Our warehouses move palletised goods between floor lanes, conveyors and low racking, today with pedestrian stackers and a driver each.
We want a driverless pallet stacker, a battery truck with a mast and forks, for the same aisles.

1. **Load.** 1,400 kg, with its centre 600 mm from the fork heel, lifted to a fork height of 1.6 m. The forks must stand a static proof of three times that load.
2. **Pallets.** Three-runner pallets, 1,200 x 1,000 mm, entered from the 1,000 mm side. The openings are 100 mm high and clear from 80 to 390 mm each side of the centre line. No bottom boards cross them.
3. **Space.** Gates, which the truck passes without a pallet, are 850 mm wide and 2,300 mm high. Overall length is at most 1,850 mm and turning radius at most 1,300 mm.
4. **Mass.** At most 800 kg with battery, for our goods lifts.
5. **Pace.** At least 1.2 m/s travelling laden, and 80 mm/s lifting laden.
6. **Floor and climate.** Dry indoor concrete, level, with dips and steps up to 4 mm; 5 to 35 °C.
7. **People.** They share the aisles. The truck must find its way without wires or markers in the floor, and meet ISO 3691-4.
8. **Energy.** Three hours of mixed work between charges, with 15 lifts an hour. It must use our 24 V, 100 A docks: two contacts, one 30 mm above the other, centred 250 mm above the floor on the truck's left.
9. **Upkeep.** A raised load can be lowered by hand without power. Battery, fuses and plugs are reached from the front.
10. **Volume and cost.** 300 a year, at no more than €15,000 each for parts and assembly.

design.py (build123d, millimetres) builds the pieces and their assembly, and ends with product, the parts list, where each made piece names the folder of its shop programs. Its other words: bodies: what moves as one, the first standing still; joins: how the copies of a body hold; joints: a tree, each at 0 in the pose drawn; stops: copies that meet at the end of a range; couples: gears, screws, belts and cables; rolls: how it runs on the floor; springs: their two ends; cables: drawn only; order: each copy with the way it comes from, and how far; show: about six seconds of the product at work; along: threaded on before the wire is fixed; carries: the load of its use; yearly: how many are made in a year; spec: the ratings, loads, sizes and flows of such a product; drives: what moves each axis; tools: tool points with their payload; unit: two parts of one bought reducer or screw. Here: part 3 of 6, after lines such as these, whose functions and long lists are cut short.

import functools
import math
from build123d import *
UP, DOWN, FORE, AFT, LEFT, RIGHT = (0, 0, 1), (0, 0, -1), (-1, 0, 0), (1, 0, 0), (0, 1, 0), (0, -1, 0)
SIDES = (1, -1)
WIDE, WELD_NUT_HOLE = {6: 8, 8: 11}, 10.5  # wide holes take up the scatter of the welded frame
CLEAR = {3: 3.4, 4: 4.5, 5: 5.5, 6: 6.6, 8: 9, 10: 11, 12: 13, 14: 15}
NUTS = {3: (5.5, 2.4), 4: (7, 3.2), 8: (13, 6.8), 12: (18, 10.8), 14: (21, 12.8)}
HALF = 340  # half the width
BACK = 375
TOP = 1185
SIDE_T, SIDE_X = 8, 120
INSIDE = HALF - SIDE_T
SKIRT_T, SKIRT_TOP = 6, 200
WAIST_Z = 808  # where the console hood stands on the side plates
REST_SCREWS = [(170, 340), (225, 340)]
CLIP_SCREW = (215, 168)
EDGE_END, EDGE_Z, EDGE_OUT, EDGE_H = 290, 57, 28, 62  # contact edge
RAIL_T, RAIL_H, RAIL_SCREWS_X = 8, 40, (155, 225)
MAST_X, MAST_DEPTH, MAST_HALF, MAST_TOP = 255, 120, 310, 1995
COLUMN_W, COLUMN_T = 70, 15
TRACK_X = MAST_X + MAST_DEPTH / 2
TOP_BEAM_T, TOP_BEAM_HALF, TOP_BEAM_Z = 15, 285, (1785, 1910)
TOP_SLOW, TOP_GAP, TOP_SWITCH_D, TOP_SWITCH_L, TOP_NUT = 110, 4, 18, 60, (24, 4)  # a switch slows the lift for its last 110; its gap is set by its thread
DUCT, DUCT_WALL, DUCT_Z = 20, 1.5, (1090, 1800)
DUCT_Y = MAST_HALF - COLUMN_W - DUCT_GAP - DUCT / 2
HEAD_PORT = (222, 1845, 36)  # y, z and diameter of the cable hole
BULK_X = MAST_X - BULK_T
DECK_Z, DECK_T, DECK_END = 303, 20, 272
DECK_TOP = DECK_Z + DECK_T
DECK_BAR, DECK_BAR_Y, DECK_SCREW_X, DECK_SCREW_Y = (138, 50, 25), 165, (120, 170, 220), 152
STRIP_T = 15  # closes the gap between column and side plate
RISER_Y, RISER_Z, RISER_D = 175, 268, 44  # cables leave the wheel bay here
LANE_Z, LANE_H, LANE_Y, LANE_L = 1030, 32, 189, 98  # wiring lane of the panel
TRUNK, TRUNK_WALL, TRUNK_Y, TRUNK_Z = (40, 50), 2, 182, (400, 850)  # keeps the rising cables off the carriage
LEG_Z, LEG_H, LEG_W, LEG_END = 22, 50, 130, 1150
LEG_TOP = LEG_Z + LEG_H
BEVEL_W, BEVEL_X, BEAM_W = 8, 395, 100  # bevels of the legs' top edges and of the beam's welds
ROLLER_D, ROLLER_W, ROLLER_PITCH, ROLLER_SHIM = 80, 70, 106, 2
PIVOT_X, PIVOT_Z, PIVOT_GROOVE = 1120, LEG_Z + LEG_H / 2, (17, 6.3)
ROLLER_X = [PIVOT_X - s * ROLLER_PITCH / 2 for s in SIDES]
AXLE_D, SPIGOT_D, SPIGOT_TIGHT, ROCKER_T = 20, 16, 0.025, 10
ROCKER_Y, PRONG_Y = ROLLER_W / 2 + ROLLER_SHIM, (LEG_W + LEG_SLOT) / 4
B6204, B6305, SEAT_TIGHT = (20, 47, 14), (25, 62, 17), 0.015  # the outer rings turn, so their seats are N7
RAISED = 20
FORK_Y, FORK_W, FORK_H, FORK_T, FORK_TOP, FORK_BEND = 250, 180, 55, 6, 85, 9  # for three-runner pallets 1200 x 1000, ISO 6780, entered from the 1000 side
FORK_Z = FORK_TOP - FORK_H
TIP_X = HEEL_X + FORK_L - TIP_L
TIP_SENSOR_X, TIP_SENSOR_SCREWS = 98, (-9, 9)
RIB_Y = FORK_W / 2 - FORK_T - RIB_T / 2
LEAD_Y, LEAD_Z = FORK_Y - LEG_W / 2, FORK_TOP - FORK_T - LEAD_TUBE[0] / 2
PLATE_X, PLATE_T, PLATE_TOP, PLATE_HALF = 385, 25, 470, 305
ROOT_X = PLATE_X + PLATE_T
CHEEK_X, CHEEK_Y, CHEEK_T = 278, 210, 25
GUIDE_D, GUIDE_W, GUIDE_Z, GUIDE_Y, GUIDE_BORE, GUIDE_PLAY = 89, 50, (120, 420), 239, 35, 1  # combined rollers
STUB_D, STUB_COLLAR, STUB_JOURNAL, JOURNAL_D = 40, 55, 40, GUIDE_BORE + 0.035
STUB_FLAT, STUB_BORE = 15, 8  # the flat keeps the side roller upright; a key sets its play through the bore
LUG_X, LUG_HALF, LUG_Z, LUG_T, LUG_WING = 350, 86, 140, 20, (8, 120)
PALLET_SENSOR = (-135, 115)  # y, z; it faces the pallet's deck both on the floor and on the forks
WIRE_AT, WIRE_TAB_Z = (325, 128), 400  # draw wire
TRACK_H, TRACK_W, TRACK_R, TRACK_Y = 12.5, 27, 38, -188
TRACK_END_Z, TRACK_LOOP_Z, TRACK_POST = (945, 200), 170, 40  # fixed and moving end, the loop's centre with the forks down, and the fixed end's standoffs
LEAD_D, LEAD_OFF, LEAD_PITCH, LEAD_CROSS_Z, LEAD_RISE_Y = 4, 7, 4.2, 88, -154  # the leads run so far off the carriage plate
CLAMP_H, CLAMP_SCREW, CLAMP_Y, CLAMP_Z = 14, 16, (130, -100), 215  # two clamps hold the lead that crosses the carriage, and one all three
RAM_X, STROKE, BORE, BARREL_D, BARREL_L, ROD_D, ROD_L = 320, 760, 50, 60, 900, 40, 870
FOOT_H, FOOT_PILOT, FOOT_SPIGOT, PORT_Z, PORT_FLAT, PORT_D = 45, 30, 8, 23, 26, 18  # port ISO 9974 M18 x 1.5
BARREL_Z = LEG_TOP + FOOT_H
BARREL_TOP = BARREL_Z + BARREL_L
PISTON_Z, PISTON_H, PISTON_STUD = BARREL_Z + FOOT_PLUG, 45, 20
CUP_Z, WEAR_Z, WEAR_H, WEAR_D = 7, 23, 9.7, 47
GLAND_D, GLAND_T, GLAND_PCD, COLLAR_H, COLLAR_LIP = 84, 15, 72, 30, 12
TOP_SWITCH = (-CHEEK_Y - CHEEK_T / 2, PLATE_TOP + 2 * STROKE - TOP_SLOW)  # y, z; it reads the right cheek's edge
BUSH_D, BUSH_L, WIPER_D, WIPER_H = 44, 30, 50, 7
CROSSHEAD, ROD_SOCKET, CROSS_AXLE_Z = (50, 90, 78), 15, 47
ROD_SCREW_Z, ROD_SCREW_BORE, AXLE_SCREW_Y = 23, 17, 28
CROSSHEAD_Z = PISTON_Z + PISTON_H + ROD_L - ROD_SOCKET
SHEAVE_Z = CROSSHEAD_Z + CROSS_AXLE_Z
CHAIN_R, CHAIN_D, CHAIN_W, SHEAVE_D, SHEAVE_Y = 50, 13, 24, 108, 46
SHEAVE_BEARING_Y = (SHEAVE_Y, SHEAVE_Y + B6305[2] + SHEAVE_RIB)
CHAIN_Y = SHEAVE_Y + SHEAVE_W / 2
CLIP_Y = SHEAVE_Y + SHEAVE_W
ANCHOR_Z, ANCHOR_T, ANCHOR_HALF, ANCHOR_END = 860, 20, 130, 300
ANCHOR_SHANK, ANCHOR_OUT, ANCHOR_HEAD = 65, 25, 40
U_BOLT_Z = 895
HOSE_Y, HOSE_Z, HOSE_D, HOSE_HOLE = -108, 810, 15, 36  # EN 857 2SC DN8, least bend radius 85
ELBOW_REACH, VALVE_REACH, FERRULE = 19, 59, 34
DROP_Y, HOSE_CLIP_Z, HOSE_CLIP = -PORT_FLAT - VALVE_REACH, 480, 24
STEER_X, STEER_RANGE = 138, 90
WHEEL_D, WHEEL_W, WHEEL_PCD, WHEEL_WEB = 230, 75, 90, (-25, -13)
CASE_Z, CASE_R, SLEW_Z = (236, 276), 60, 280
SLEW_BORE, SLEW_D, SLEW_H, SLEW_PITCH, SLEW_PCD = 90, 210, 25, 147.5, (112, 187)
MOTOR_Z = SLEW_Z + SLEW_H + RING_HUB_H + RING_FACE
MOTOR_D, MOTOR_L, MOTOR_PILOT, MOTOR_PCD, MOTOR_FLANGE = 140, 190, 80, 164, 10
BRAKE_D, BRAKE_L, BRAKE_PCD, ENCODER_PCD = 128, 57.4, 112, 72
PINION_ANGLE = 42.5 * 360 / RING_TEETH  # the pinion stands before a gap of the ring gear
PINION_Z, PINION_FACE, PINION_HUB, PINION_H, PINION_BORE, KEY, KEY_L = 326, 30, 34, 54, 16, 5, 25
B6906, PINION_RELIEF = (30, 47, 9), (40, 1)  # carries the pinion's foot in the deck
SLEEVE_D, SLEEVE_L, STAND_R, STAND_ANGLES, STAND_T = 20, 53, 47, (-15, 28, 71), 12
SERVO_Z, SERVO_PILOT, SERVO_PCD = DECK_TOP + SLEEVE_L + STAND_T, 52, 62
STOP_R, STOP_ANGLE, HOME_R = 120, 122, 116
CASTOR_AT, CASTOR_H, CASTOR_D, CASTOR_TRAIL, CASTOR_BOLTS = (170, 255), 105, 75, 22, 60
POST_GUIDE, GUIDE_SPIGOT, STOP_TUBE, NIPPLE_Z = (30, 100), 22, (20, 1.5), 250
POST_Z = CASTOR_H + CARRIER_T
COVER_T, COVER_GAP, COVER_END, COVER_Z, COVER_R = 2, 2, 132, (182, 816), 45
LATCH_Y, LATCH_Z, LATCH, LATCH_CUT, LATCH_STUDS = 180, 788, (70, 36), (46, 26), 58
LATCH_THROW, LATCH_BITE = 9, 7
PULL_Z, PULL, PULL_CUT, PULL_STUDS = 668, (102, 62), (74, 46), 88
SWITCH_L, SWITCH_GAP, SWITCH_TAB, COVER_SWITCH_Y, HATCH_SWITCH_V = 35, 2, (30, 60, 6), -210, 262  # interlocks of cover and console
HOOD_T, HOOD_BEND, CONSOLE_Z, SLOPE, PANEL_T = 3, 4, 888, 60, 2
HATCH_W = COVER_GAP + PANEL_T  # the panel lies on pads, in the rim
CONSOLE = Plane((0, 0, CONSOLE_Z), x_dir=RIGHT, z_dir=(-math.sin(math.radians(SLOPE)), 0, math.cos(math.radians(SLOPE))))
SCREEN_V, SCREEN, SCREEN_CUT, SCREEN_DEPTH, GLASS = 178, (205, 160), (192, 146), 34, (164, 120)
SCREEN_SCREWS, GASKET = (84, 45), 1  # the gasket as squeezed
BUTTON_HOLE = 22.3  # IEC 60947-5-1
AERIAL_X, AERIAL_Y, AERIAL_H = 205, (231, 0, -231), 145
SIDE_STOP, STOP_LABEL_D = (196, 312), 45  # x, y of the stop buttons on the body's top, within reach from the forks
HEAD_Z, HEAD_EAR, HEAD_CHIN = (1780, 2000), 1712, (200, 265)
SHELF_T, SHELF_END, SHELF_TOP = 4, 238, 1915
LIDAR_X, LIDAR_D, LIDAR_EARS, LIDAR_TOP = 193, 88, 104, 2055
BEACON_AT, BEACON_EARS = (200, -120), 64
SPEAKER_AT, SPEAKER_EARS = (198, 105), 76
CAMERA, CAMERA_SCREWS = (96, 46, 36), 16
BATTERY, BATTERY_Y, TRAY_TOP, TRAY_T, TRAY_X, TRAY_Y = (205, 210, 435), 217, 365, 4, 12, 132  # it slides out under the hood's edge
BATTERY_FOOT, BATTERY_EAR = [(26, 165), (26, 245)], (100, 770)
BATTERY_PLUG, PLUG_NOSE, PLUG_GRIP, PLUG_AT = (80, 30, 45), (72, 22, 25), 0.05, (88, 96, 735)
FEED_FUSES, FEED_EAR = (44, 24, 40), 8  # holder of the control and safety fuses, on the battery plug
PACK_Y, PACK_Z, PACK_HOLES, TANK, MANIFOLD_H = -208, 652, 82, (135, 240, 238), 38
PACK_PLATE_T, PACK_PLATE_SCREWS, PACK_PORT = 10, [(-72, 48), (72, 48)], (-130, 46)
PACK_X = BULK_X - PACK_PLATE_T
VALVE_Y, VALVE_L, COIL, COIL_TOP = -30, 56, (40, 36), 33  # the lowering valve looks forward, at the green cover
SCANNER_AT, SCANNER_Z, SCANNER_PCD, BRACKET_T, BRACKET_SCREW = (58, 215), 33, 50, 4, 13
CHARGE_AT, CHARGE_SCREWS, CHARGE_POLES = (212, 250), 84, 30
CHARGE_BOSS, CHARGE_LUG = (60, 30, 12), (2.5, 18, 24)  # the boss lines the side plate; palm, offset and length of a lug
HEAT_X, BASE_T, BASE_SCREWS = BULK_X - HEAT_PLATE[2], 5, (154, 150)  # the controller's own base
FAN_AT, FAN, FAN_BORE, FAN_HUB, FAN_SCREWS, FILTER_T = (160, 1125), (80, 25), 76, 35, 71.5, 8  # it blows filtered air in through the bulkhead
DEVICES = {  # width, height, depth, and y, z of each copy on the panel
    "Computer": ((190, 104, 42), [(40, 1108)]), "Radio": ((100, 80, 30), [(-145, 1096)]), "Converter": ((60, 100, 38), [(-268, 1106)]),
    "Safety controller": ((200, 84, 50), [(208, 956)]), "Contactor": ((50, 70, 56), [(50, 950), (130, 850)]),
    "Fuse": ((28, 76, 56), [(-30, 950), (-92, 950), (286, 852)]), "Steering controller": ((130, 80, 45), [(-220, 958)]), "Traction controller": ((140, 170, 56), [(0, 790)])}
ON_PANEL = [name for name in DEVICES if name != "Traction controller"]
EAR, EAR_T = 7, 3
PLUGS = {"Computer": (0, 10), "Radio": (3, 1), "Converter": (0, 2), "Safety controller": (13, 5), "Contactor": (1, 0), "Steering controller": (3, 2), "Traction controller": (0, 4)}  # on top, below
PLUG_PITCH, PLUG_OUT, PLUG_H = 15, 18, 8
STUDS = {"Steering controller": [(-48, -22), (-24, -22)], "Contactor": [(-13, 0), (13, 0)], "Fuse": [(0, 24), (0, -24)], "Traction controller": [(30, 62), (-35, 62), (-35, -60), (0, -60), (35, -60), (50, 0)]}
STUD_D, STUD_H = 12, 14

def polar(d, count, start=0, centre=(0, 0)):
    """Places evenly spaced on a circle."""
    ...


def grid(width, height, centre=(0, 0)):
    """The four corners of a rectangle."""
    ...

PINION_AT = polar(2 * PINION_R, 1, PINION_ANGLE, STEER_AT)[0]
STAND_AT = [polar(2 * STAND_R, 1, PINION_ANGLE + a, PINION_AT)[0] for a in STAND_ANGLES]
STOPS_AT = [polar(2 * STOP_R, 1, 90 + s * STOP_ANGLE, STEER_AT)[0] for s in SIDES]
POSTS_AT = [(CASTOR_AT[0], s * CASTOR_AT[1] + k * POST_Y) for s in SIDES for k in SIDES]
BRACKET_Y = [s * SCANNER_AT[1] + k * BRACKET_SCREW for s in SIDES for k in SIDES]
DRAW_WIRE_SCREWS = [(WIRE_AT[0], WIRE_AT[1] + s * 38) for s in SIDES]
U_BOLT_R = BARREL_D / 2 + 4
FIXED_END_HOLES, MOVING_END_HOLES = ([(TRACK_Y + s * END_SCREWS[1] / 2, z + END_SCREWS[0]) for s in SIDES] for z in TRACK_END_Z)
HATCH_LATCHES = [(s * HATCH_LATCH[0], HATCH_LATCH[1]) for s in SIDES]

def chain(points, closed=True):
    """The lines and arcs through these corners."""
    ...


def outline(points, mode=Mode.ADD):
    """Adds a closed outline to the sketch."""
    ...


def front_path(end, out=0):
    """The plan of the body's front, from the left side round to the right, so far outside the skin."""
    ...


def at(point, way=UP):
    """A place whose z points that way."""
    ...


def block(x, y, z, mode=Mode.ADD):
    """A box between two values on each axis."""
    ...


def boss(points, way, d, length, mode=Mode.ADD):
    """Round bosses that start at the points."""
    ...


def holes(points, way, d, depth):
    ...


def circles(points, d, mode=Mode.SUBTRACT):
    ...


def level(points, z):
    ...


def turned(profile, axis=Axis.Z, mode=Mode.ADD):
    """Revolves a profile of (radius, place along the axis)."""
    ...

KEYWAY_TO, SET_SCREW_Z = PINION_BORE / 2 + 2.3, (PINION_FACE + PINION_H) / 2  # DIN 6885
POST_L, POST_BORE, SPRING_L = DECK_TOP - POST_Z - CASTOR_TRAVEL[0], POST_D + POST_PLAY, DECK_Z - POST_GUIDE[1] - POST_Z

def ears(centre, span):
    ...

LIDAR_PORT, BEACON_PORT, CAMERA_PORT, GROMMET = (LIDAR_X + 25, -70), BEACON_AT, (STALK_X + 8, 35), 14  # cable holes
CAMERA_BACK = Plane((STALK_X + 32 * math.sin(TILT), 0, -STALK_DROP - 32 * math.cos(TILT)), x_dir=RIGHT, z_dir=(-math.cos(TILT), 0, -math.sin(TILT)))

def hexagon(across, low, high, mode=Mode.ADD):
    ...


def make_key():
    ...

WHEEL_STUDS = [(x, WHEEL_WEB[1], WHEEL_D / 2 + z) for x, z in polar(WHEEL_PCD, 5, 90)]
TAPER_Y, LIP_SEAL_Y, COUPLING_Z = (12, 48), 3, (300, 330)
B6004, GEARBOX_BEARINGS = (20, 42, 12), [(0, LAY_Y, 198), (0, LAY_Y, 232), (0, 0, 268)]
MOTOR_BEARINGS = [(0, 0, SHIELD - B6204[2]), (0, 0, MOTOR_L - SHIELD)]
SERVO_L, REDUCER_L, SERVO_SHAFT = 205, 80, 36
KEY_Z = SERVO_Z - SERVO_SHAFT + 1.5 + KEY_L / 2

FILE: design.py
def make_steering_shaft():
    """The planetary reducer's carrier and output shaft."""
    with BuildPart() as shaft:
        turned([(0, -SERVO_SHAFT), (PINION_BORE / 2, -SERVO_SHAFT, -1), (PINION_BORE / 2, 20.1), (20, 20.1), (20, 40.1), (0, 40.1)])
        add(Pos(PINION_BORE / 2 - 3, 0, KEY_Z - SERVO_Z) * make_key(), mode=Mode.SUBTRACT)
    return shaft.part


def make_load_roller(tread):
    with BuildPart() as roller:
        half, seat = ROLLER_W / 2, (B6204[1] - SEAT_TIGHT) / 2
        if tread:
            turned([(29, -half), (ROLLER_D / 2, -half, 3), (ROLLER_D / 2, half, 3), (29, half)])
        else:
            turned([(seat, -half, -0.5), (29, -half), (29, half), (seat, half, -0.5), (seat, half - B6204[2]), (seat - 3, half - B6204[2]), (seat - 3, B6204[2] - half), (seat, B6204[2] - half)])
    return roller.part


def make_castor_plate():
    with BuildPart() as plate:
        with BuildSketch():
            RectangleRounded(CASTOR_BOLTS + 20, CASTOR_BOLTS + 20, 8)
            circles(grid(CASTOR_BOLTS, CASTOR_BOLTS), 8)
        extrude(amount=-9)
        turned([(0, -9), (15, -9), (15, -16), (20, -16), (20, -20), (0, -20)])
    return plate.part


def make_castor_fork():
    with BuildPart() as fork:
        axle = CASTOR_D / 2 - CASTOR_H
        turned([(15.05, -9.1), (32, -9.1), (32, -24, -2), (0, -24), (0, -20.1), (20.1, -20.1), (20.1, -15.9), (15.05, -15.9)])
        for s in SIDES:
            with BuildSketch(Plane.XZ.offset(s * 22)):
                outline([(-20, -22), (CASTOR_TRAIL - 4, axle - 18, 10), (CASTOR_TRAIL + 18, axle - 6, 10), (20, -22)])
            extrude(amount=2.5, both=True)
        boss([(CASTOR_TRAIL, -27, axle)], LEFT, 12, 54)
    return fork.part


def make_castor_wheel():
    with BuildPart() as wheel:
        turned([(6.05, -19.3), (12, -19.3), (12, -16), (26, -16), (26, -18), (CASTOR_D / 2, -18, 4), (CASTOR_D / 2, 18, 4), (26, 18), (26, 16), (12, 16), (12, 19.3), (6.05, 19.3)])
    return wheel.part


# ---------------------------------------------------------------- bought parts of the lift

def make_guide_hub():
    """The hub carries the side roller that runs on the column's web, and the screw behind it that sets its play."""
    reach, floor = MAST_HALF - COLUMN_T - GUIDE_Y - GUIDE_PLAY, STUB_JOURNAL + 1
    with BuildPart() as hub:
        turned([(GUIDE_BORE / 2, 0, -0.5), (32, 0), (32, 1.9), (30, 1.9), (30, GUIDE_W + 2.1), (32, GUIDE_W + 2.1), (32, GUIDE_W + 3.5), (0, GUIDE_W + 3.5), (0, floor), (GUIDE_BORE / 2, floor)])
        block((-12, 12), (STUB_FLAT + 0.05, 20), (0, floor))
        hexagon(5, floor, floor + 1.5, Mode.SUBTRACT)
        boss([(-10, 0, reach - 5)], AFT, 10, 20)
    return hub.part


def make_guide_ring():
    # the slight crown of the tread is left out
    with BuildPart() as tyre:
        turned([(30.03, 2), (GUIDE_D / 2, 2, 2), (GUIDE_D / 2, GUIDE_W + 2, 2), (30.03, GUIDE_W + 2)])
    return tyre.part


def make_piston_seal():
    with BuildPart() as seal:
        lip = 0.35  # each lip is drawn so far into what it seals
        turned([(ROD_D / 2 - lip, 0), (ROD_D / 2 + 1.2, 0), (ROD_D / 2 + 2.5, 4), (BORE / 2 - 1.2, 0), (BORE / 2 + lip, 0), (BORE / 2 + lip, 2), (BORE / 2, 7.3), (ROD_D / 2, 7.3), (ROD_D / 2 - lip, 2)])
    return seal.part


def make_chain_anchor():
    """Its origin lies on the plate that it pulls on; bulkhead or carriage plate keeps its head from turning, and two nuts set the chain."""
    with BuildPart() as anchor:
        boss([(0, 0, -ANCHOR_OUT - ANCHOR_T)], UP, 14, ANCHOR_SHANK)
        with BuildSketch(Plane.XZ):
            low = ANCHOR_SHANK - ANCHOR_OUT - ANCHOR_T
            outline([(-11, low, -3), (11, low, -3), (11, low + ANCHOR_HEAD, 8), (-11, low + ANCHOR_HEAD, 8)])
        extrude(amount=CHAIN_W / 2, both=True)
        for s in SIDES:
            block((-12, 12), (s * 3, s * 7.2), (low + 14, low + ANCHOR_HEAD), Mode.SUBTRACT)
        boss([(0, -15, low + ANCHOR_HEAD - 11)], LEFT, 6, 30)
    return anchor.part


U_BOLT_L = RAM_X - BULK_X + 11


def make_u_bolt():
    with BuildPart() as bolt:
        with BuildSketch(Plane.XZ):
            circles([(U_BOLT_R, 0)], 8, Mode.ADD)
        revolve(axis=Axis.Z, revolution_arc=180)
        boss([(s * U_BOLT_R, 0, 0) for s in SIDES], RIGHT, 8, U_BOLT_L)
    return bolt.part


def make_hose_end(thread, reach):
    """Port adapter, swivel elbow and crimped ferrule; the cylinder's long one holds the burst valve."""
    with BuildPart() as end:
        boss([(0, 0, 0)], DOWN, thread, 12)
        hexagon(22, 0, reach - 11)
        block((-10, 10), (-10, 10), (reach - 11, reach + 11))
        boss([(0, 10, reach)], LEFT, 20, FERRULE - 10)
        holes([(0, FERRULE, reach)], RIGHT, 8, FERRULE + 2)
        holes([(0, 0, -12)], UP, 7.5, reach + 12)
    return end.part


PUMP_AXIS, START_AT, PUMP_MOTOR_L = -67, -149, 170
PACK_TIES, PACK_FLANGE = grid(84, 106, (PUMP_AXIS, 0)), 8


def pack_flange(z, amount):
    with BuildSketch(Plane.XY.offset(z), mode=Mode.PRIVATE) as flange:
        with Locations((PUMP_AXIS, 0)):
            RectangleRounded(102, 122, 8)
    extrude(flange.sketch, amount)


def make_pack_manifold():
    """Holds the gear pump, the check, relief and flow valves, and the lowering valve: its knob lets the load down by hand, and its coil comes off forward."""
    with BuildPart() as manifold:
        half = MANIFOLD_H / 2
        block((PACK_PORT[0], 0), (-62, 62), (-half, half))
        boss([(PUMP_AXIS, 62, 0)], LEFT, 20, 22)
        front, coil_end = PACK_PORT[0], PACK_PORT[0] - 6 - COIL[0]
        boss([(front, VALVE_Y, 0)], FORE, 18, VALVE_L)
        block((coil_end, front - 6), (VALVE_Y - COIL[1] / 2, VALVE_Y + COIL[1] / 2), (-COIL[1] / 2, COIL_TOP))
        boss([(coil_end, VALVE_Y, 0)], FORE, 26, 7)  # coil nut
        boss([(front - VALVE_L, VALVE_Y, 0)], FORE, 22, 12)  # manual release
        block((PUMP_AXIS - 35, PUMP_AXIS + 35), (-32, 32), (-half - 85, -half))
        boss([(PUMP_AXIS, 0, -half - 85)], DOWN, 14, 125)
        boss([(PUMP_AXIS, 0, -half - 210)], DOWN, 60, 14)
        holes([(0, s * PACK_HOLES / 2, 0) for s in SIDES], FORE, 10, 20)
        holes([(*PACK_PORT, 0)], AFT, 16.66, 15)
        holes(level(PACK_TIES, half), DOWN, CLEAR[6], MANIFOLD_H)
    return manifold.part


def make_pack_motor():
    with BuildPart() as motor:
        low, top = MANIFOLD_H / 2, MANIFOLD_H / 2 + PUMP_MOTOR_L
        turned([(0, low), (56, low), (56, top - 48), (57, top - 48), (57, top, -10), (0, top)], Axis((PUMP_AXIS, 0, 0), UP))
        pack_flange(low, PACK_FLANGE)
        holes(level(PACK_TIES, low), UP, CLEAR[6], PACK_FLANGE)
        boss([(START_AT, 0, top - 75)], UP, 48, 64)  # start contactor
        block((START_AT, PUMP_AXIS), (-12, 12), (top - 70, top - 50))
        boss([(START_AT, 0, top - 11), (PUMP_AXIS, 20, top)], UP, STUD_D, STUD_H)
    return motor.part


def make_pack_tank():
    with BuildPart() as tank:
        top, middle = -MANIFOLD_H / 2, -TANK[0] / 2
        with Locations((middle, 0, top - 18 - (TANK[2] - 18) / 2)):
            Box(TANK[0], TANK[1], TANK[2] - 18)
        fillet(tank.edges(), 12)
        boss([(PUMP_AXIS, 0, top)], DOWN, 120, 20)
        pack_flange(top, -12)
        holes(level(PACK_TIES, top), DOWN, 6, 12)
        boss([(middle - 38, 88, top - 2)], DOWN, 34, 18)  # filler cap
        block((4 - TANK[0] + 4, -8), (8 - TANK[1] / 2, TANK[1] / 2 - 8), (top - TANK[2] + 4, top - 24), Mode.SUBTRACT)
        holes([(PUMP_AXIS, 0, top)], DOWN, 108, 25)
    return tank.part

def make_draw_wire():
    with BuildPart() as encoder:
        with BuildSketch():
            RectangleRounded(40, 90, 6)
            circles([(0, y - WIRE_AT[1]) for _, y in DRAW_WIRE_SCREWS], CLEAR[5])
        extrude(amount=EAR_T)
        with BuildSketch():
            RectangleRounded(54, 56, 6)
        extrude(amount=62)
        boss([(0, 0, 62)], UP, 10, 14)
        boss([(-18, 14, 62)], UP, 12, PLUG_H)
    return encoder.part


# ---------------------------------------------------------------- sensors, supply and controls

def make_barrel_sensor(d, length):
    """A threaded sensor that seats on its collar; it looks along -z."""
    with BuildPart() as sensor:
        boss([(0, 0, 0)], DOWN, d, length)
        hexagon(d + 5, 0, 4)
        boss([(0, 0, 4)], UP, d - 2, 10)
    return sensor.part


def make_top_switch():
    """Threaded along its whole length; it looks along -z, from its origin."""
    with BuildPart() as switch:
        boss([(0, 0, 0)], UP, TOP_SWITCH_D, TOP_SWITCH_L)
        boss([(0, 0, TOP_SWITCH_L)], UP, 12, PLUG_H)
    return switch.part


def make_top_switch_nut():
    with BuildPart() as nut:
        hexagon(TOP_NUT[0], 0, TOP_NUT[1])
        holes([(0, 0, 0)], UP, TOP_SWITCH_D, TOP_NUT[1])
    return nut.part


def make_tip_sensor():
    with BuildPart() as sensor:
        block((-14, 10), (-15, 15), (-24, 0))
        boss([(10, 0, -14)], AFT, 12, 3)
        holes([(0, y, 0) for y in TIP_SENSOR_SCREWS], DOWN, 4, 12)
    return sensor.part


SCANNER_H = 64


def make_scanner_body():
    with BuildPart() as body:
        turned([(0, 0), (39, 0, 3), (39, SCANNER_H, 5), (0, SCANNER_H)])
        boss([(0, 0, 45)], LEFT, 14, 48)
        holes(level(polar(SCANNER_PCD, 2), 0), UP, 5, 9)
    return body.part


def make_scanner_hood():
    with BuildPart() as hood:
        turned([(0, SCANNER_H), (24, SCANNER_H), (34, SCANNER_H + 32), (34, SCANNER_H + 42, 3), (0, SCANNER_H + 42)])
    return hood.part


def edge_sweep(section, mode=Mode.ADD):
    """Sweeps a section of (out from the skin, height) round the body's front."""
    start = Plane((EDGE_END, HALF, 0), x_dir=LEFT, z_dir=AFT)
    sweep(start * Face(Wire(chain(section))), Wire(chain(front_path(EDGE_END), closed=False)), mode=mode)


RAIL_SCREWS = [((SKIRT_T + BRACKET_T, y, EDGE_Z), AFT) for y in BRACKET_Y], [((x, s * INSIDE, EDGE_Z), (0, -s, 0)) for s in SIDES for x in RAIL_SCREWS_X]
RAIL_TAPS = [((0, y, 0), FORE) for y in BRACKET_Y] + [((x, s * HALF, 0), (0, s, 0)) for s in SIDES for x in RAIL_SCREWS_X]


def make_edge_rail():
    with BuildPart() as rail:
        edge_sweep([(0, -RAIL_H / 2), (RAIL_T, -RAIL_H / 2), (RAIL_T, RAIL_H / 2), (0, RAIL_H / 2)])
        for point, way in RAIL_TAPS:
            holes([point], way, 6, RAIL_T)
    return rail.part


def make_edge_rubber():
    with BuildPart() as rubber:
        edge_sweep([(0.5, -EDGE_H / 2), (EDGE_OUT, -EDGE_H / 2, 14), (EDGE_OUT, EDGE_H / 2, 14), (0.5, EDGE_H / 2), (0.5, RAIL_H / 2), (RAIL_T, RAIL_H / 2), (RAIL_T, -RAIL_H / 2), (0.5, -RAIL_H / 2)])
    return rubber.part


def eared_foot(span, d, hole):
    with BuildSketch(mode=Mode.PRIVATE) as foot:
        SlotOverall(span + 14, 16, rotation=90)
        Circle(d / 2)
        circles(ears((0, 0), span), hole)
    extrude(foot.sketch, EAR_T)


LIDAR_H = 70


def make_lidar_body():
    with BuildPart() as body:
        eared_foot(LIDAR_EARS, LIDAR_D, CLEAR[4])
        turned([(0, 0), (LIDAR_D / 2, 0), (LIDAR_D / 2, LIDAR_H, 8), (0, LIDAR_H)])
        boss([(LIDAR_PORT[0] - LIDAR_X, -20, 34)], RIGHT, 14, 26)
    return body.part


def make_lidar_hood():
    with BuildPart() as hood:
        top = LIDAR_TOP - SHELF_TOP
        turned([(0, LIDAR_H), (34, LIDAR_H), (38, top - 26), (38, top - 18, 3), (24, top - 14), (24, top, 5), (0, top)])
    return hood.part


def make_beacon():
    with BuildPart() as beacon:
        eared_foot(BEACON_EARS, 50, CLEAR[4])
        turned([(0, 0), (25, 0), (25, 22), (23, 22), (21, 68, 16), (0, 68)])
    return beacon.part


def make_speaker():
    with BuildPart() as speaker:
        eared_foot(SPEAKER_EARS, 58, CLEAR[4])
        turned([(0, 0), (29, 0), (29, 5), (16, 18), (16, 30), (0, 30)])
        turned([(0, 0), (25, 0), (8, 12), (0, 10)], mode=Mode.SUBTRACT)
    return speaker.part


def make_camera():
    with BuildPart() as camera:
        with BuildSketch():
            RectangleRounded(*CAMERA[:2], 10)
        extrude(amount=CAMERA[2])
        with BuildSketch(Plane.XY.offset(CAMERA[2])):
            SlotOverall(CAMERA[0] - 14, CAMERA[1] - 18)
            circles([(x, 0) for x in (-32, 0, 32)], 14)
        extrude(amount=-1.5, mode=Mode.SUBTRACT)
        boss([(-CAMERA_PORT[1], 0, 0)], DOWN, 12, PLUG_H)
        holes([(s * CAMERA_SCREWS / 2, 0, 0) for s in SIDES], UP, 4, 8)
    return camera.part


def make_aerial():
    with BuildPart() as aerial:
        turned([(0, -13), (4, -13), (4, 0), (7, 0), (7, 28, 1), (5.5, 32), (6.5, 60), (6, AERIAL_H, 5), (0, AERIAL_H)])
    return aerial.part


BATTERY_TOP = TRAY_TOP + BATTERY[2]


def make_battery():
    with BuildPart() as battery:
        front, inner = BULK_X - BATTERY[0], BATTERY_Y - BATTERY[1] / 2
        with BuildSketch(Plane.XY.offset(TRAY_TOP)):
            with Locations((BULK_X - BATTERY[0] / 2, BATTERY_Y)):
                RectangleRounded(*BATTERY[:2], 12)
        extrude(amount=BATTERY[2])
        block((TRAY_X + 2, front + 1), (BATTERY_FOOT[0][1] - 15, BATTERY_FOOT[1][1] + 15), (TRAY_TOP, TRAY_TOP + TRAY_T))
        block((BULK_X - TRAY_T, BULK_X), (BATTERY_EAR[0] - 10, inner + 14), (BATTERY_EAR[1] - 15, BATTERY_EAR[1] + 15))
        holes(level(BATTERY_FOOT, TRAY_TOP), UP, CLEAR[8], TRAY_T)
        holes([(BULK_X, *BATTERY_EAR)], FORE, WIDE[8] - 1, TRAY_T)
        with Locations(PLUG_AT):  # the socket, on the inner side
            Box(BATTERY_PLUG[0], 2 * (inner - PLUG_AT[1]), BATTERY_PLUG[2], align=(Align.CENTER, Align.CENTER, Align.MAX))
            Box(PLUG_NOSE[0] - PLUG_GRIP, PLUG_NOSE[1] - PLUG_GRIP, PLUG_NOSE[2], align=(Align.CENTER, Align.CENTER, Align.MAX), mode=Mode.SUBTRACT)
        for z in (TRAY_TOP + 120, BATTERY_TOP - 100):  # grips
            block((front, front + 20), (BATTERY_Y - 55, BATTERY_Y + 55), (z, z + 30), Mode.SUBTRACT)
    return battery.part


FEED_SEAT = Plane((0, -BATTERY_PLUG[1] / 2, BATTERY_PLUG[2] / 2), x_dir=AFT, z_dir=RIGHT).location
FEED_SCREWS = [(s * (FEED_FUSES[0] / 2 + FEED_EAR), 0) for s in SIDES]
FEED_TAPS = [(x, -BATTERY_PLUG[1] / 2, BATTERY_PLUG[2] / 2) for x, _ in FEED_SCREWS]


def make_battery_plug():
    """One pull parts the battery from the truck; a hand charger's plug fits the same socket."""
    with BuildPart() as plug:
        with BuildSketch():
            RectangleRounded(*BATTERY_PLUG[:2], 4)
        extrude(amount=BATTERY_PLUG[2])
        Box(*PLUG_NOSE, align=(Align.CENTER, Align.CENTER, Align.MAX))
        chamfer(plug.edges().group_by(Axis.Z)[0], 1)
        with BuildSketch(Plane.XZ):  # handle
            with Locations((-BATTERY_PLUG[0] / 2, BATTERY_PLUG[2] / 2)):
                RectangleRounded(56, BATTERY_PLUG[2] - 2, 8)
                RectangleRounded(44, BATTERY_PLUG[2] - 14, 4, mode=Mode.SUBTRACT)
        extrude(amount=6, both=True)
        holes(FEED_TAPS, LEFT, 4, 8)
    return plug.part


def make_feed_fuse_holder():
    """Two blade fuses under a clip-on lid; the feed comes in at the top, and both leads leave there."""
    width, depth, height = FEED_FUSES
    with BuildPart() as holder:
        with BuildSketch():
            RectangleRounded(width + 4 * FEED_EAR, 14, 3)
            circles(FEED_SCREWS, CLEAR[4])
        extrude(amount=EAR_T)
        with BuildSketch():
            RectangleRounded(width, height, 3)
        extrude(amount=depth)
        chamfer(holder.edges().group_by(Axis.Z)[-1], 2)
    return holder.part


CHARGE_STUDS = ears((0, 0), CHARGE_POLES)
LUG_SEAT = CHARGE_BOSS[2] + NUTS[8][1]


def make_charging_plate():
    with BuildPart() as plate:
        with BuildSketch():
            RectangleRounded(90, CHARGE_SCREWS + 22, 6)
        extrude(amount=12)
        with BuildSketch():
            SlotOverall(CHARGE_BOSS[0] - 1, CHARGE_BOSS[1] - 1, rotation=90)
        extrude(amount=-CHARGE_BOSS[2])
        holes(level(ears((0, 0), CHARGE_SCREWS), 12), DOWN, CLEAR[6], 12)
        holes(level(ears((0, 0), CHARGE_SCREWS), 12), DOWN, 11, 6.5)
        holes(level(CHARGE_STUDS, 12), DOWN, 8.2, 12 + CHARGE_BOSS[2])
    return plate.part


def make_charging_strip():
    with BuildPart() as strip:
        block((-40, 40), (-10, 10), (12, 15))
        boss([(0, 0, 12)], DOWN, 8, 43)
    return strip.part


def make_charging_lug():
    """It lies between two nuts, so that no plastic bears on the contact."""
    with BuildPart() as lug:
        palm, offset, length = CHARGE_LUG
        with BuildSketch():
            with Locations((0, offset / 2)):
                SlotCenterToCenter(offset, 16, rotation=90)
            circles([(0, 0)], 8.4)
        extrude(amount=palm)
        boss([(0, offset, 0)], UP, 10, length)
    return lug.part


def plug_places(name):
    """Across and up from a device's middle, for each of its plugs: those on top first."""
    height = DEVICES[name][0][1]
    return [((k - (count - 1) / 2) * PLUG_PITCH, s * (height / 2 + PLUG_H)) for s, count in zip(SIDES, PLUGS.get(name, (0, 0))) for k in range(count)]


def make_device(name):
    """A cased unit on two ears or on its cooling base, with its keyed plugs and its power studs."""
    width, height, depth = DEVICES[name][0]
    with BuildPart() as unit:
        with BuildSketch():
            RectangleRounded(width, height, 4)
        extrude(amount=depth)
        chamfer(unit.edges().group_by(Axis.Z)[-1], 2)
        with BuildSketch():
            if name in ON_PANEL:
                RectangleRounded(width + 4 * EAR, 0.6 * height, 3)
                circles([(s * (width / 2 + EAR), 0) for s in SIDES], CLEAR[4])
            else:
                RectangleRounded(width + 4 * EAR, height, 3)
                circles(grid(*BASE_SCREWS), CLEAR[5])
        extrude(amount=EAR_T if name in ON_PANEL else BASE_T)
        if name in ("Computer", "Converter", "Steering controller"):  # cooling ribs
            with Locations((0, 0, depth)):
                with GridLocations(12, 0, int(width / 12) - 1, 1):
                    Box(6, height, 14, mode=Mode.SUBTRACT)
        for u, v in plug_places(name):
            block((u - 6, u + 6), (v, math.copysign(height / 2 - 1, v)), (PLUG_OUT - 5, PLUG_OUT + 5))
        if name in STUDS:
            boss(level(STUDS[name], depth), UP, STUD_D, STUD_H)
    return unit.part


def fan_square():
    RectangleRounded(FAN[0], FAN[0], 4)
    Circle(FAN_BORE / 2, mode=Mode.SUBTRACT)
    circles(grid(FAN_SCREWS, FAN_SCREWS), CLEAR[4])


def make_fan_frame():
    """Its corners are solid, for screws right through; the air leaves at z = 0, past the struts."""
    with BuildPart() as frame:
        with BuildSketch():
            fan_square()
        extrude(amount=FAN[1])
        with BuildSketch():
            Circle(FAN_HUB / 2)
            Rectangle(FAN[0], 4)
            Rectangle(4, FAN[0])
        extrude(amount=3)
        boss([(0, 0, 3)], UP, 8, 12)
    return frame.part


def make_fan_rotor():
    # flat blades
    with BuildPart() as rotor:
        turned([(4.05, 3.2), (FAN_HUB / 2, 3.2), (FAN_HUB / 2, FAN[1] - 1, 1.5), (0, FAN[1] - 1), (0, 15.2), (4.05, 15.2)])
        for k in range(7):
            with Locations(Rot(0, 0, 360 * k / 7) * Pos(FAN_HUB / 2 - 3, 0, FAN[1] / 2 + 1) * Rot(50, 0, 0)):
                Box((FAN_BORE - FAN_HUB) / 2 + 1, 20, 1.2, align=(Align.MIN, Align.CENTER, Align.CENTER))
    return rotor.part


def make_fan_filter():
    """A finger guard with a washable mat behind its bars."""
    # the mat is left out
    with BuildPart() as guard:
        with BuildSketch():
            fan_square()
        extrude(amount=FILTER_T)
        with BuildSketch(Plane.XY.offset(FILTER_T)):
            with GridLocations(7, 0, 10, 1):
                Rectangle(1.5, FAN[0])
            Circle(FAN[0] / 2 - 1, mode=Mode.INTERSECT)
        extrude(amount=-2)
    return guard.part


def make_screen():
    with BuildPart() as screen:
        with BuildSketch():
            RectangleRounded(*SCREEN, 5)
        extrude(amount=7)
        chamfer(screen.edges().group_by(Axis.Z)[-1], 2)
        with BuildSketch():
            RectangleRounded(SCREEN_CUT[0] - 1, SCREEN_CUT[1] - 1, 3)
        extrude(amount=-SCREEN_DEPTH)
        block((-GLASS[0] / 2, GLASS[0] / 2), (-GLASS[1] / 2, GLASS[1] / 2), (4, 7), Mode.SUBTRACT)
        block((-15, 15), (-46, -34), (-SCREEN_DEPTH - PLUG_H, -SCREEN_DEPTH))
        holes(level(grid(2 * SCREEN_SCREWS[0], 2 * SCREEN_SCREWS[1]), -SCREEN_DEPTH), UP, 4, 9)
    return screen.part


def make_screen_gasket():
    """Drawn at its free thickness."""
    with BuildPart() as gasket:
        with BuildSketch():
            RectangleRounded(SCREEN[0] - 1, SCREEN[1] - 1, 5)
            RectangleRounded(*SCREEN_CUT, 2, mode=Mode.SUBTRACT)
        extrude(amount=1.5 * GASKET)
    return gasket.part


def make_screen_glass():
    with BuildPart() as glass:
        block((-GLASS[0] / 2, GLASS[0] / 2), (-GLASS[1] / 2, GLASS[1] / 2), (4, 6))
    return glass.part


COLLAR_T, BLOCK_DEPTH = 2, 47


def make_control(kind):
    """The front part of a 22 mm control: it goes through the panel, and its contact block screws on from behind."""
    # bezel and plunger or key are one solid
    with BuildPart() as control:
        low = COLLAR_T if kind == "stop" else 0
        turned([(0, -14), (11, -14), (11, low), (14.75, low), (14.75, 4 if kind == "socket" else 11, 1.2), (11.5, 4 if kind == "socket" else 11), (11.5, 3 if kind == "socket" else 9.5), (0, 3 if kind == "socket" else 9.5)])
        if kind == "stop":
            turned([(0, 9), (9, 9), (9, 20), (20, 20, 1.5), (20, 39, 9), (0, 39)])
        elif kind == "button":
            turned([(0, 9), (11, 9), (11, 12.5, 1.5), (0, 12.5)])
        elif kind == "socket":
            turned([(0, 2), (9, 2), (9, 9, 1), (0, 9)])
        else:
            with BuildSketch(Plane.XZ.rotated((0, 0, 45))):
                outline([(-4, 9), (4, 9), (4, 18), (12, 22, 3), (12, 42, 8), (-12, 42, 8), (-12, 22, 3), (-4, 18)] if kind == "key" else [(-11, 9), (11, 9), (16, 27, 3), (-13, 27, 3)])
            extrude(amount=1.5 if kind == "key" else 3.5, both=True)
    return control.part


def make_stop_collar():
    with BuildPart() as collar:
        turned([(BUTTON_HOLE / 2, 0), (33, 0), (31, 22, 1), (27, 22, 1), (26, COLLAR_T), (BUTTON_HOLE / 2, COLLAR_T)])
    return collar.part


def make_contact_block():
    with BuildPart() as contacts:
        boss([(0, 0, 0)], DOWN, 29, 16)
        block((-10, 10), (-19, 19), (PANEL_T - BLOCK_DEPTH, -16))
        holes([(0, 0, 0)], DOWN, 22, 14)
    return contacts.part


LATCH_TOP, WALL_FACE = (LATCH_CUT[1] - 1) / 2, -COVER_T - COVER_GAP
BOLT_FOOT = LATCH_THROW + 1.5 - LATCH_TOP


def make_latch():
    """A flush slam latch: a finger slides the bolt down against its own spring."""
    with BuildPart() as latch:
        with BuildSketch():
            RectangleRounded(*LATCH, 3)
        extrude(amount=2.5)
        with BuildSketch():
            RectangleRounded(LATCH_CUT[0] - 1, LATCH_CUT[1] - 1, 2)
        extrude(amount=-17)
        with BuildSketch(Plane.XY.offset(2.5)):
            RectangleRounded(LATCH_CUT[0] - 8, LATCH_CUT[1] - 8, 3)
        extrude(amount=-5, mode=Mode.SUBTRACT)
        block((-10.1, 10.1), (BOLT_FOOT - LATCH_THROW, LATCH_TOP), (-15.1, WALL_FACE + 0.1), Mode.SUBTRACT)
        block((-9, 9), (BOLT_FOOT - LATCH_THROW, LATCH_TOP - 4), (WALL_FACE, 0), Mode.SUBTRACT)
        boss([(s * LATCH_STUDS / 2, 0, 0) for s in SIDES], DOWN, 4, 8)
    return latch.part


def make_latch_bolt():
    """It stands up behind the hood's wall, with a shoulder under its edge, and has a ramp for shutting."""
    with BuildPart() as bolt:
        with BuildSketch(Plane.YZ):
            edge, behind = WAIST_Z - LATCH_Z, WALL_FACE - HOOD_T
            outline([(BOLT_FOOT, WALL_FACE), (edge, WALL_FACE), (edge, behind), (edge + LATCH_BITE, behind), (edge - 1, -15), (BOLT_FOOT, -15)])
        extrude(amount=10, both=True)
        block((-8.5, 8.5), (BOLT_FOOT, LATCH_TOP - 4), (WALL_FACE, -2.5))
        block((-7, 7), (BOLT_FOOT + 2, LATCH_TOP - 5), (-10, 0), Mode.SUBTRACT)  # finger hollow
    return bolt.part


def make_pull():
    with BuildPart() as pull:
        with BuildSketch():
            RectangleRounded(*PULL, 4)
        extrude(amount=2.5)
        with BuildSketch():
            RectangleRounded(PULL_CUT[0] - 1, PULL_CUT[1] - 1, 4)
        extrude(amount=-16)
        with BuildSketch(Plane.YZ):
            outline([(-19, 2.5), (-14, -14), (20, -14), (20, 0), (2, 0), (2, 2.5)])
        extrude(amount=PULL_CUT[0] / 2 - 4, both=True, mode=Mode.SUBTRACT)
        boss([(s * PULL_STUDS / 2, 0, 0) for s in SIDES], DOWN, 4, 8)
    return pull.part


# ---------------------------------------------------------------- where each copy stands

CARRIAGE, RAM, DRIVE = Pos(0, 0, RAISED), Pos(RAM_X, 0, RAISED / 2), Pos(STEER_X, 0, 0)
MOTOR = Pos(STEER_X, 0, MOTOR_Z)
STAND = Pos(*PINION_AT, 0) * Rot(0, 0, PINION_ANGLE)
PINION = STAND * Rot(0, 0, 180)
PACK = Pos(PACK_X, PACK_Y, PACK_Z)
CAMERA_PLACE = Pos(0, 0, HEAD_Z[0]) * CAMERA_BACK.location
CHARGE = Plane((CHARGE_AT[0], HALF, CHARGE_AT[1]), x_dir=FORE, z_dir=LEFT).location
COVER_X = -COVER_GAP - COVER_T
FORKS = [s * FORK_Y for s in SIDES]
ROLLERS = [(x, y, ROLLER_D / 2) for y in FORKS for x in ROLLER_X]
GUIDES = [(s, z + RAISED) for s in SIDES for z in GUIDE_Z]
CASTORS = [(CASTOR_AT[0], s * CASTOR_AT[1]) for s in SIDES]
ANCHORS = [(RAM_X - CHAIN_R, s * CHAIN_Y, ANCHOR_Z + ANCHOR_T) for s in SIDES] + [(RAM_X + CHAIN_R, s * CHAIN_Y, LUG_Z + LUG_T + RAISED) for s in SIDES]
AXLE_Z = SHEAVE_Z + RAISED / 2
CLAMPS = [CARRIAGE * Plane((PLATE_X, y, z), x_dir=way, z_dir=FORE).location for y, z, way in (*((y, LEAD_CROSS_Z, UP) for y in CLAMP_Y), (LEAD_RISE_Y, CLAMP_Z, LEFT))]
CHAIN_ENDS = [Plane((MAST_X + TRACK_POST, TRACK_Y, TRACK_END_Z[0]), x_dir=LEFT, z_dir=AFT).location, CARRIAGE * Plane((PLATE_X, TRACK_Y, TRACK_END_Z[1]), x_dir=RIGHT, z_dir=FORE).location]
FAN_SEAT = Plane((MAST_X, *FAN_AT), x_dir=LEFT, z_dir=AFT).location
FEED = Pos(*PLUG_AT) * FEED_SEAT


def facing(x, y, z):
    """A place on an upright face that looks forward: x to the right, y up."""
    return Plane((x, y, z), x_dir=RIGHT, z_dir=FORE).location


def sideways(x, side, y, z):
    """A place whose z points outward on that side."""
    return Plane((x, side * y, z), x_dir=AFT, z_dir=(0, side, 0)).location


def on_console(u, v, w=0):
    """A place on the outer face of the console's panel."""
    return CONSOLE.location * Pos(u, v, w + HATCH_W)


def behind_console(u, v, w=-PANEL_T):
    return on_console(u, v, w) * Rot(180, 0, 0)


def roller_places(*offsets):
    return [Pos(*p) * Rot(-90, 0, 0) * Pos(0, 0, z) for p in ROLLERS for z in offsets]


def bogie_places(offset):
    """On both sides of each pivot, looking outward."""
    return [at((PIVOT_X, y + s * offset, PIVOT_Z), (0, s, 0)) for y in FORKS for s in SIDES]


def axle_places(*offsets):
    return [sideways(RAM_X, s, y, AXLE_Z) for s in SIDES for y in offsets]


SWITCH_BACK = SWITCH_GAP + SWITCH_L
SWITCHES = [Plane((SWITCH_BACK - COVER_GAP, COVER_SWITCH_Y, DECK_TOP + SWITCH_TAB[1]), x_dir=LEFT, z_dir=AFT).location,
            behind_console(SWITCH_TAB[1] + HOOD_T - HALF, HATCH_SWITCH_V, -PANEL_T - SWITCH_BACK) * Rot(0, 0, -90)]
SIDE_STOPS = [Pos(*SIDE_STOP, TOP), Pos(SIDE_STOP[0], -SIDE_STOP[1], TOP) * Rot(0, 0, 90)]  # the right one is turned, so that its contacts clear the converter
LATCHES = [facing(COVER_X, s * LATCH_Y, LATCH_Z) for s in SIDES] + [on_console(*p) * Rot(0, 0, 180) for p in HATCH_LATCHES]
CLIP_SEAT = Plane((MAST_X + SLEEVE_L, DROP_Y - HOSE_CLIP, HOSE_CLIP_Z), x_dir=DOWN, z_dir=AFT).location

PLACES = {
    "Leg beam": [Pos(BACK, 0, LEG_Z)],
    "Leg bar": [Pos(MAST_X, y, LEG_Z) for y in FORKS],
    "Left column": [Pos(TRACK_X, MAST_HALF, 0)],
    "Right column": [Pos(TRACK_X, -MAST_HALF, 0)],
    "Bulkhead": [Pos(BULK_X, 0, 0)],
    "Deck": [Pos(0, 0, DECK_Z)],
    "Deck wing": [Pos(0, 0, DECK_Z + DECK_T / 2) * Rot(90 - 90 * s, 0, 0) for s in SIDES],
    "Deck bar": [Pos(0, 0, DECK_TOP + DECK_BAR[2] / 2) * Rot(90 - 90 * s, 0, 0) for s in SIDES],
    "Rear strip": [Pos(BACK - STRIP_T / 2, s * (MAST_HALF + INSIDE) / 2, LEG_TOP) for s in SIDES],
    "Left side plate": [Pos(0, HALF - SIDE_T / 2, 0)],
    "Right side plate": [Pos(0, SIDE_T / 2 - HALF, 0)],
    "Skirt": [Pos()],
    "Anchor beam": [Pos(MAST_X, 0, ANCHOR_Z)],
    "Top beam": [Pos(MAST_X - TOP_BEAM_T, 0, TOP_BEAM_Z[0])],
    "Cable duct": [Pos(MAST_X + DUCT / 2, DUCT_Y, DUCT_Z[0])],
    "Trunking": [Pos(MAST_X + TRUNK[0] / 2, s * TRUNK_Y, TRUNK_Z[0]) for s in SIDES],
    "Gate guard": [Pos()],
    "Riser bush": [at((MAST_X, s * RISER_Y, RISER_Z), AFT) for s in SIDES],
    "Hose bush": [at((MAST_X, HOSE_Y, HOSE_Z), AFT)],
    "Head bush": [facing(MAST_X - TOP_BEAM_T, *HEAD_PORT[:2])],
    "Lane bush": [Plane((MAST_X, s * LANE_Y, LANE_Z), x_dir=LEFT, z_dir=AFT).location for s in SIDES],
    "Cable clamp": CLAMPS,
    "Chain end": CHAIN_ENDS,
    "Chain standoff": [at((MAST_X, *p), AFT) for p in FIXED_END_HOLES],
    "Mast cap": [Pos(TRACK_X, s * (MAST_HALF - COLUMN_W / 2), MAST_TOP) for s in SIDES],
    "Rocker": [Pos(PIVOT_X, y + s * (ROCKER_Y + ROCKER_T / 2), PIVOT_Z) for y in FORKS for s in SIDES],
    "Pivot bush": bogie_places(ROCKER_Y),
    "Bogie pivot": [at((PIVOT_X, y, PIVOT_Z), LEFT) for y in FORKS],
    "Roller axle": roller_places(0),
    "Roller core": roller_places(0),
    "Roller tread": roller_places(0),
    "Roller bearing outer": roller_places(-ROLLER_W / 2, ROLLER_W / 2 - B6204[2]),
    "Roller bearing inner": roller_places(-ROLLER_W / 2, ROLLER_W / 2 - B6204[2]),
    "Roller shim": roller_places(-ROCKER_Y, ROLLER_W / 2),
    "Carriage plate": [CARRIAGE * Pos(PLATE_X, 0, 0)],
    "Cheek": [CARRIAGE * Pos(TRACK_X, s * (CHEEK_Y + CHEEK_T / 2), 0) for s in SIDES],
    "Roller stub": [sideways(TRACK_X, s, CHEEK_Y + CHEEK_T, z) for s, z in GUIDES],
    "Guide hub": [sideways(TRACK_X, s, GUIDE_Y, z) for s, z in GUIDES],
    "Guide ring": [sideways(TRACK_X, s, GUIDE_Y, z) for s, z in GUIDES],
    "Chain lug": [CARRIAGE * Pos(PLATE_X, 0, LUG_Z)],
    "Wire tab": [CARRIAGE * Pos(*WIRE_AT, WIRE_TAB_Z)],
    "Fork": [CARRIAGE * Pos(ROOT_X, y, FORK_Z) for y in FORKS],
    "Fork rib": [CARRIAGE * Pos(ROOT_X, y + s * RIB_Y, FORK_Z) for y in FORKS for s in SIDES],
    "Heel plate": [CARRIAGE * Pos(ROOT_X, y, FORK_Z) for y in FORKS],
    "Lead tube": [CARRIAGE * at((BEVEL_X, s * LEAD_Y, LEAD_Z), AFT) for s in SIDES],
    "Fork tip": [CARRIAGE * Pos(TIP_X, y, FORK_TOP) for y in FORKS],
    "Fork nose": [CARRIAGE * Pos(TIP_X, y, FORK_Z) for y in FORKS],
    "Tip sensor": [CARRIAGE * Pos(TIP_X + TIP_SENSOR_X, y, FORK_TOP - FORK_T) for y in FORKS],
    "Pallet sensor": [CARRIAGE * at((PLATE_X, *PALLET_SENSOR), FORE)],
    "Cylinder foot": [Pos(RAM_X, 0, LEG_TOP)],
    "Barrel": [Pos(RAM_X, 0, BARREL_Z)],
    "Barrel collar": [Pos(RAM_X, 0, BARREL_TOP - COLLAR_H)],
    "Gland": [Pos(RAM_X, 0, BARREL_TOP)],
    "Rod bush": [Pos(RAM_X, 0, BARREL_TOP + GLAND_T - WIPER_H - BUSH_L)],
    "Wiper": [Pos(RAM_X, 0, BARREL_TOP + GLAND_T - WIPER_H)],
    "Piston": [RAM * Pos(0, 0, PISTON_Z)],
    "Piston seal": [RAM * Pos(0, 0, PISTON_Z + CUP_Z + 0.35)],
    "Wear ring": [RAM * Pos(0, 0, PISTON_Z + WEAR_Z + 0.1)],
    "Piston rod": [RAM * Pos(0, 0, PISTON_Z + PISTON_H)],
    "Crosshead": [RAM * Pos(0, 0, CROSSHEAD_Z)],
    "Sheave axle": [sideways(RAM_X, 1, 0, AXLE_Z)],
    "Sheave shim": axle_places(CROSSHEAD[1] / 2),
    "Sheave": axle_places(SHEAVE_Y),
    "Sheave bearing outer": axle_places(*SHEAVE_BEARING_Y),
    "Sheave bearing inner": axle_places(*SHEAVE_BEARING_Y),
    "Circlip": axle_places(CLIP_Y),
    "Chain anchor": [Pos(*p) for p in ANCHORS],
    "Anchor nut": [Pos(x, y, z + dz) * Rot(0, 0, 30) for dz in (0, -ANCHOR_T - NUTS[14][1]) for x, y, z in ANCHORS],
    "U-bolt": [Pos(RAM_X, 0, U_BOLT_Z) * Rot(0, 0, -90)],
    "U-bolt nut": [at((BULK_X, s * U_BOLT_R, U_BOLT_Z), FORE) for s in SIDES],
    "Burst valve": [sideways(RAM_X, -1, PORT_FLAT, LEG_TOP + PORT_Z)],
    "Hose elbow": [facing(PACK_X + PACK_PORT[0], PACK_Y + PACK_PORT[1], PACK_Z)],
    "Hose clip": [CLIP_SEAT],
    "Pack manifold": [PACK],
    "Pack motor": [PACK],
    "Pack tank": [PACK],
    "Pack plate": [PACK],
    "Tank rest": [Pos(0, -INSIDE, 0)],
    "Height encoder": [Pos(*WIRE_AT, LEG_TOP)],
    "Proximity switch": [Pos(STEER_X, HOME_R, DECK_TOP)],
    "Top switch": [at((CHEEK_X - TOP_GAP, *TOP_SWITCH), FORE)],
    "Top switch nut": [at((MAST_X - TOP_BEAM_T, *TOP_SWITCH), FORE)],
    "Switch tab": SWITCHES,
    "Cover switch": SWITCHES,

    "Slewing outer ring": [DRIVE * Pos(0, 0, SLEW_Z)],
    "Slewing inner ring": [DRIVE * Pos(0, 0, SLEW_Z)],
    "Gearbox": [DRIVE],
    "Gearbox input": [DRIVE],
    "Gearbox lay shaft": [DRIVE],
    "Gearbox output": [DRIVE],
    "Gearbox bearing": [sideways(STEER_X, 1, y, WHEEL_D / 2) for y in TAPER_Y],
    "Gearbox ball bearing": [DRIVE * Pos(*p) for p in GEARBOX_BEARINGS],
    "Gearbox seal": [sideways(STEER_X, 1, LIP_SEAL_Y, WHEEL_D / 2)],
    "Wheel core": [DRIVE],
    "Wheel tyre": [DRIVE],
    "Wheel nut": [at((STEER_X + x, WHEEL_WEB[0], z), RIGHT) for x, _, z in WHEEL_STUDS],
    "Ring gear": [DRIVE * Pos(0, 0, SLEW_Z + SLEW_H)],
    "Traction motor": [MOTOR],
    "Traction stator": [MOTOR],
    "Traction rotor": [MOTOR],
    "Motor bearing": [MOTOR * Pos(*p) for p in MOTOR_BEARINGS],
    "Brake": [MOTOR * Pos(0, 0, MOTOR_L)],
    "Brake disc": [MOTOR * Pos(0, 0, MOTOR_L)],
    "Encoder": [MOTOR * Pos(0, 0, MOTOR_L + BRAKE_L)],
    "Sleeve": [Pos(*p, DECK_TOP) for p in STAND_AT] + [Pos(*p, DECK_Z - SLEEVE_L) for p in STOPS_AT] + [CLIP_SEAT * Pos(0, 0, -SLEEVE_L)],
    "Steering plate": [STAND * Pos(0, 0, SERVO_Z - STAND_T)],
    "Steering motor": [STAND * Pos(0, 0, SERVO_Z)],
    "Steering shaft": [PINION * Pos(0, 0, SERVO_Z)],
    "Pinion": [PINION * Pos(0, 0, PINION_Z)],
    "Pinion bearing outer": [Pos(*PINION_AT, DECK_TOP - B6906[2])],
    "Pinion bearing inner": [Pos(*PINION_AT, DECK_TOP - B6906[2])],
    "Pinion key": [PINION * Pos(PINION_BORE / 2 - 3, 0, KEY_Z)],
    "Set screw": [PINION * at((-PINION_BORE / 2 - 10, 0, PINION_Z + SET_SCREW_Z), FORE), Pos(RAM_X, AXLE_SCREW_Y, AXLE_Z + B6305[0] / 2 + 10),
                  *(at((PIVOT_X + PIVOT_GROOVE[0] / 2 + 10, y + PRONG_Y, PIVOT_Z), AFT) for y in FORKS)],
    "Castor plate": [Pos(*p, CASTOR_H) for p in CASTORS],
    "Castor fork": [Pos(*p, CASTOR_H) for p in CASTORS],
    "Castor wheel": [at((x + CASTOR_TRAIL, y, CASTOR_D / 2), LEFT) for x, y in CASTORS],
    "Castor carrier": [Pos(*p, CASTOR_H) for p in CASTORS],
    "Castor post": [Pos(*p, POST_Z) for p in POSTS_AT],
    "Post guide": [Pos(*p, DECK_Z) for p in POSTS_AT],
    "Grease nipple": [at((x - POST_GUIDE[0] / 2, y, NIPPLE_Z), FORE) for x, y in POSTS_AT],
    "Stop tube": [Pos(*p, POST_Z) for p in POSTS_AT],
    "Castor spring": [Pos(*p, POST_Z) for p in POSTS_AT],
    "Post washer": [Pos(*p, POST_Z + POST_L) for p in POSTS_AT],
    "Edge rail": [Pos(0, 0, EDGE_Z)],
    "Contact edge": [Pos(0, 0, EDGE_Z)],
    "Scanner bracket": [Pos(0, s * SCANNER_AT[1], 0) for s in SIDES],
    "Scanner": [Pos(SCANNER_AT[0], s * SCANNER_AT[1], SCANNER_Z) * Rot(0, 0, 90 - 90 * s) for s in SIDES],
    "Scanner hood": [Pos(SCANNER_AT[0], s * SCANNER_AT[1], SCANNER_Z) for s in SIDES],
    "P-clip": [Plane((CLIP_SCREW[0], s * INSIDE, CLIP_SCREW[1]), x_dir=(s, 0, 0), z_dir=(0, -s, 0)).location for s in SIDES],
    "Clip nut": [at((CLIP_SCREW[0], s * (INSIDE - 2), CLIP_SCREW[1]), (0, -s, 0)) for s in SIDES],
    "Charging plate": [CHARGE],
    "Charging strip": [CHARGE * Pos(*p) for p in CHARGE_STUDS],
    "Charging nut": [CHARGE * at((*p, -z), DOWN) for z in (CHARGE_BOSS[2], LUG_SEAT + CHARGE_LUG[0]) for p in CHARGE_STUDS],
    "Charging lug": [CHARGE * Plane((*p, -LUG_SEAT), x_dir=(-s, 0, 0), z_dir=DOWN).location for s, p in zip(SIDES, CHARGE_STUDS)],
    "Battery tray": [Pos()],
    "Weld nut": [*(at((x, s * (TRAY_T - INSIDE), z), (0, s, 0)) for s in SIDES for x, z in REST_SCREWS), *(at((*p, TRAY_TOP - TRAY_T), DOWN) for p in BATTERY_FOOT)],
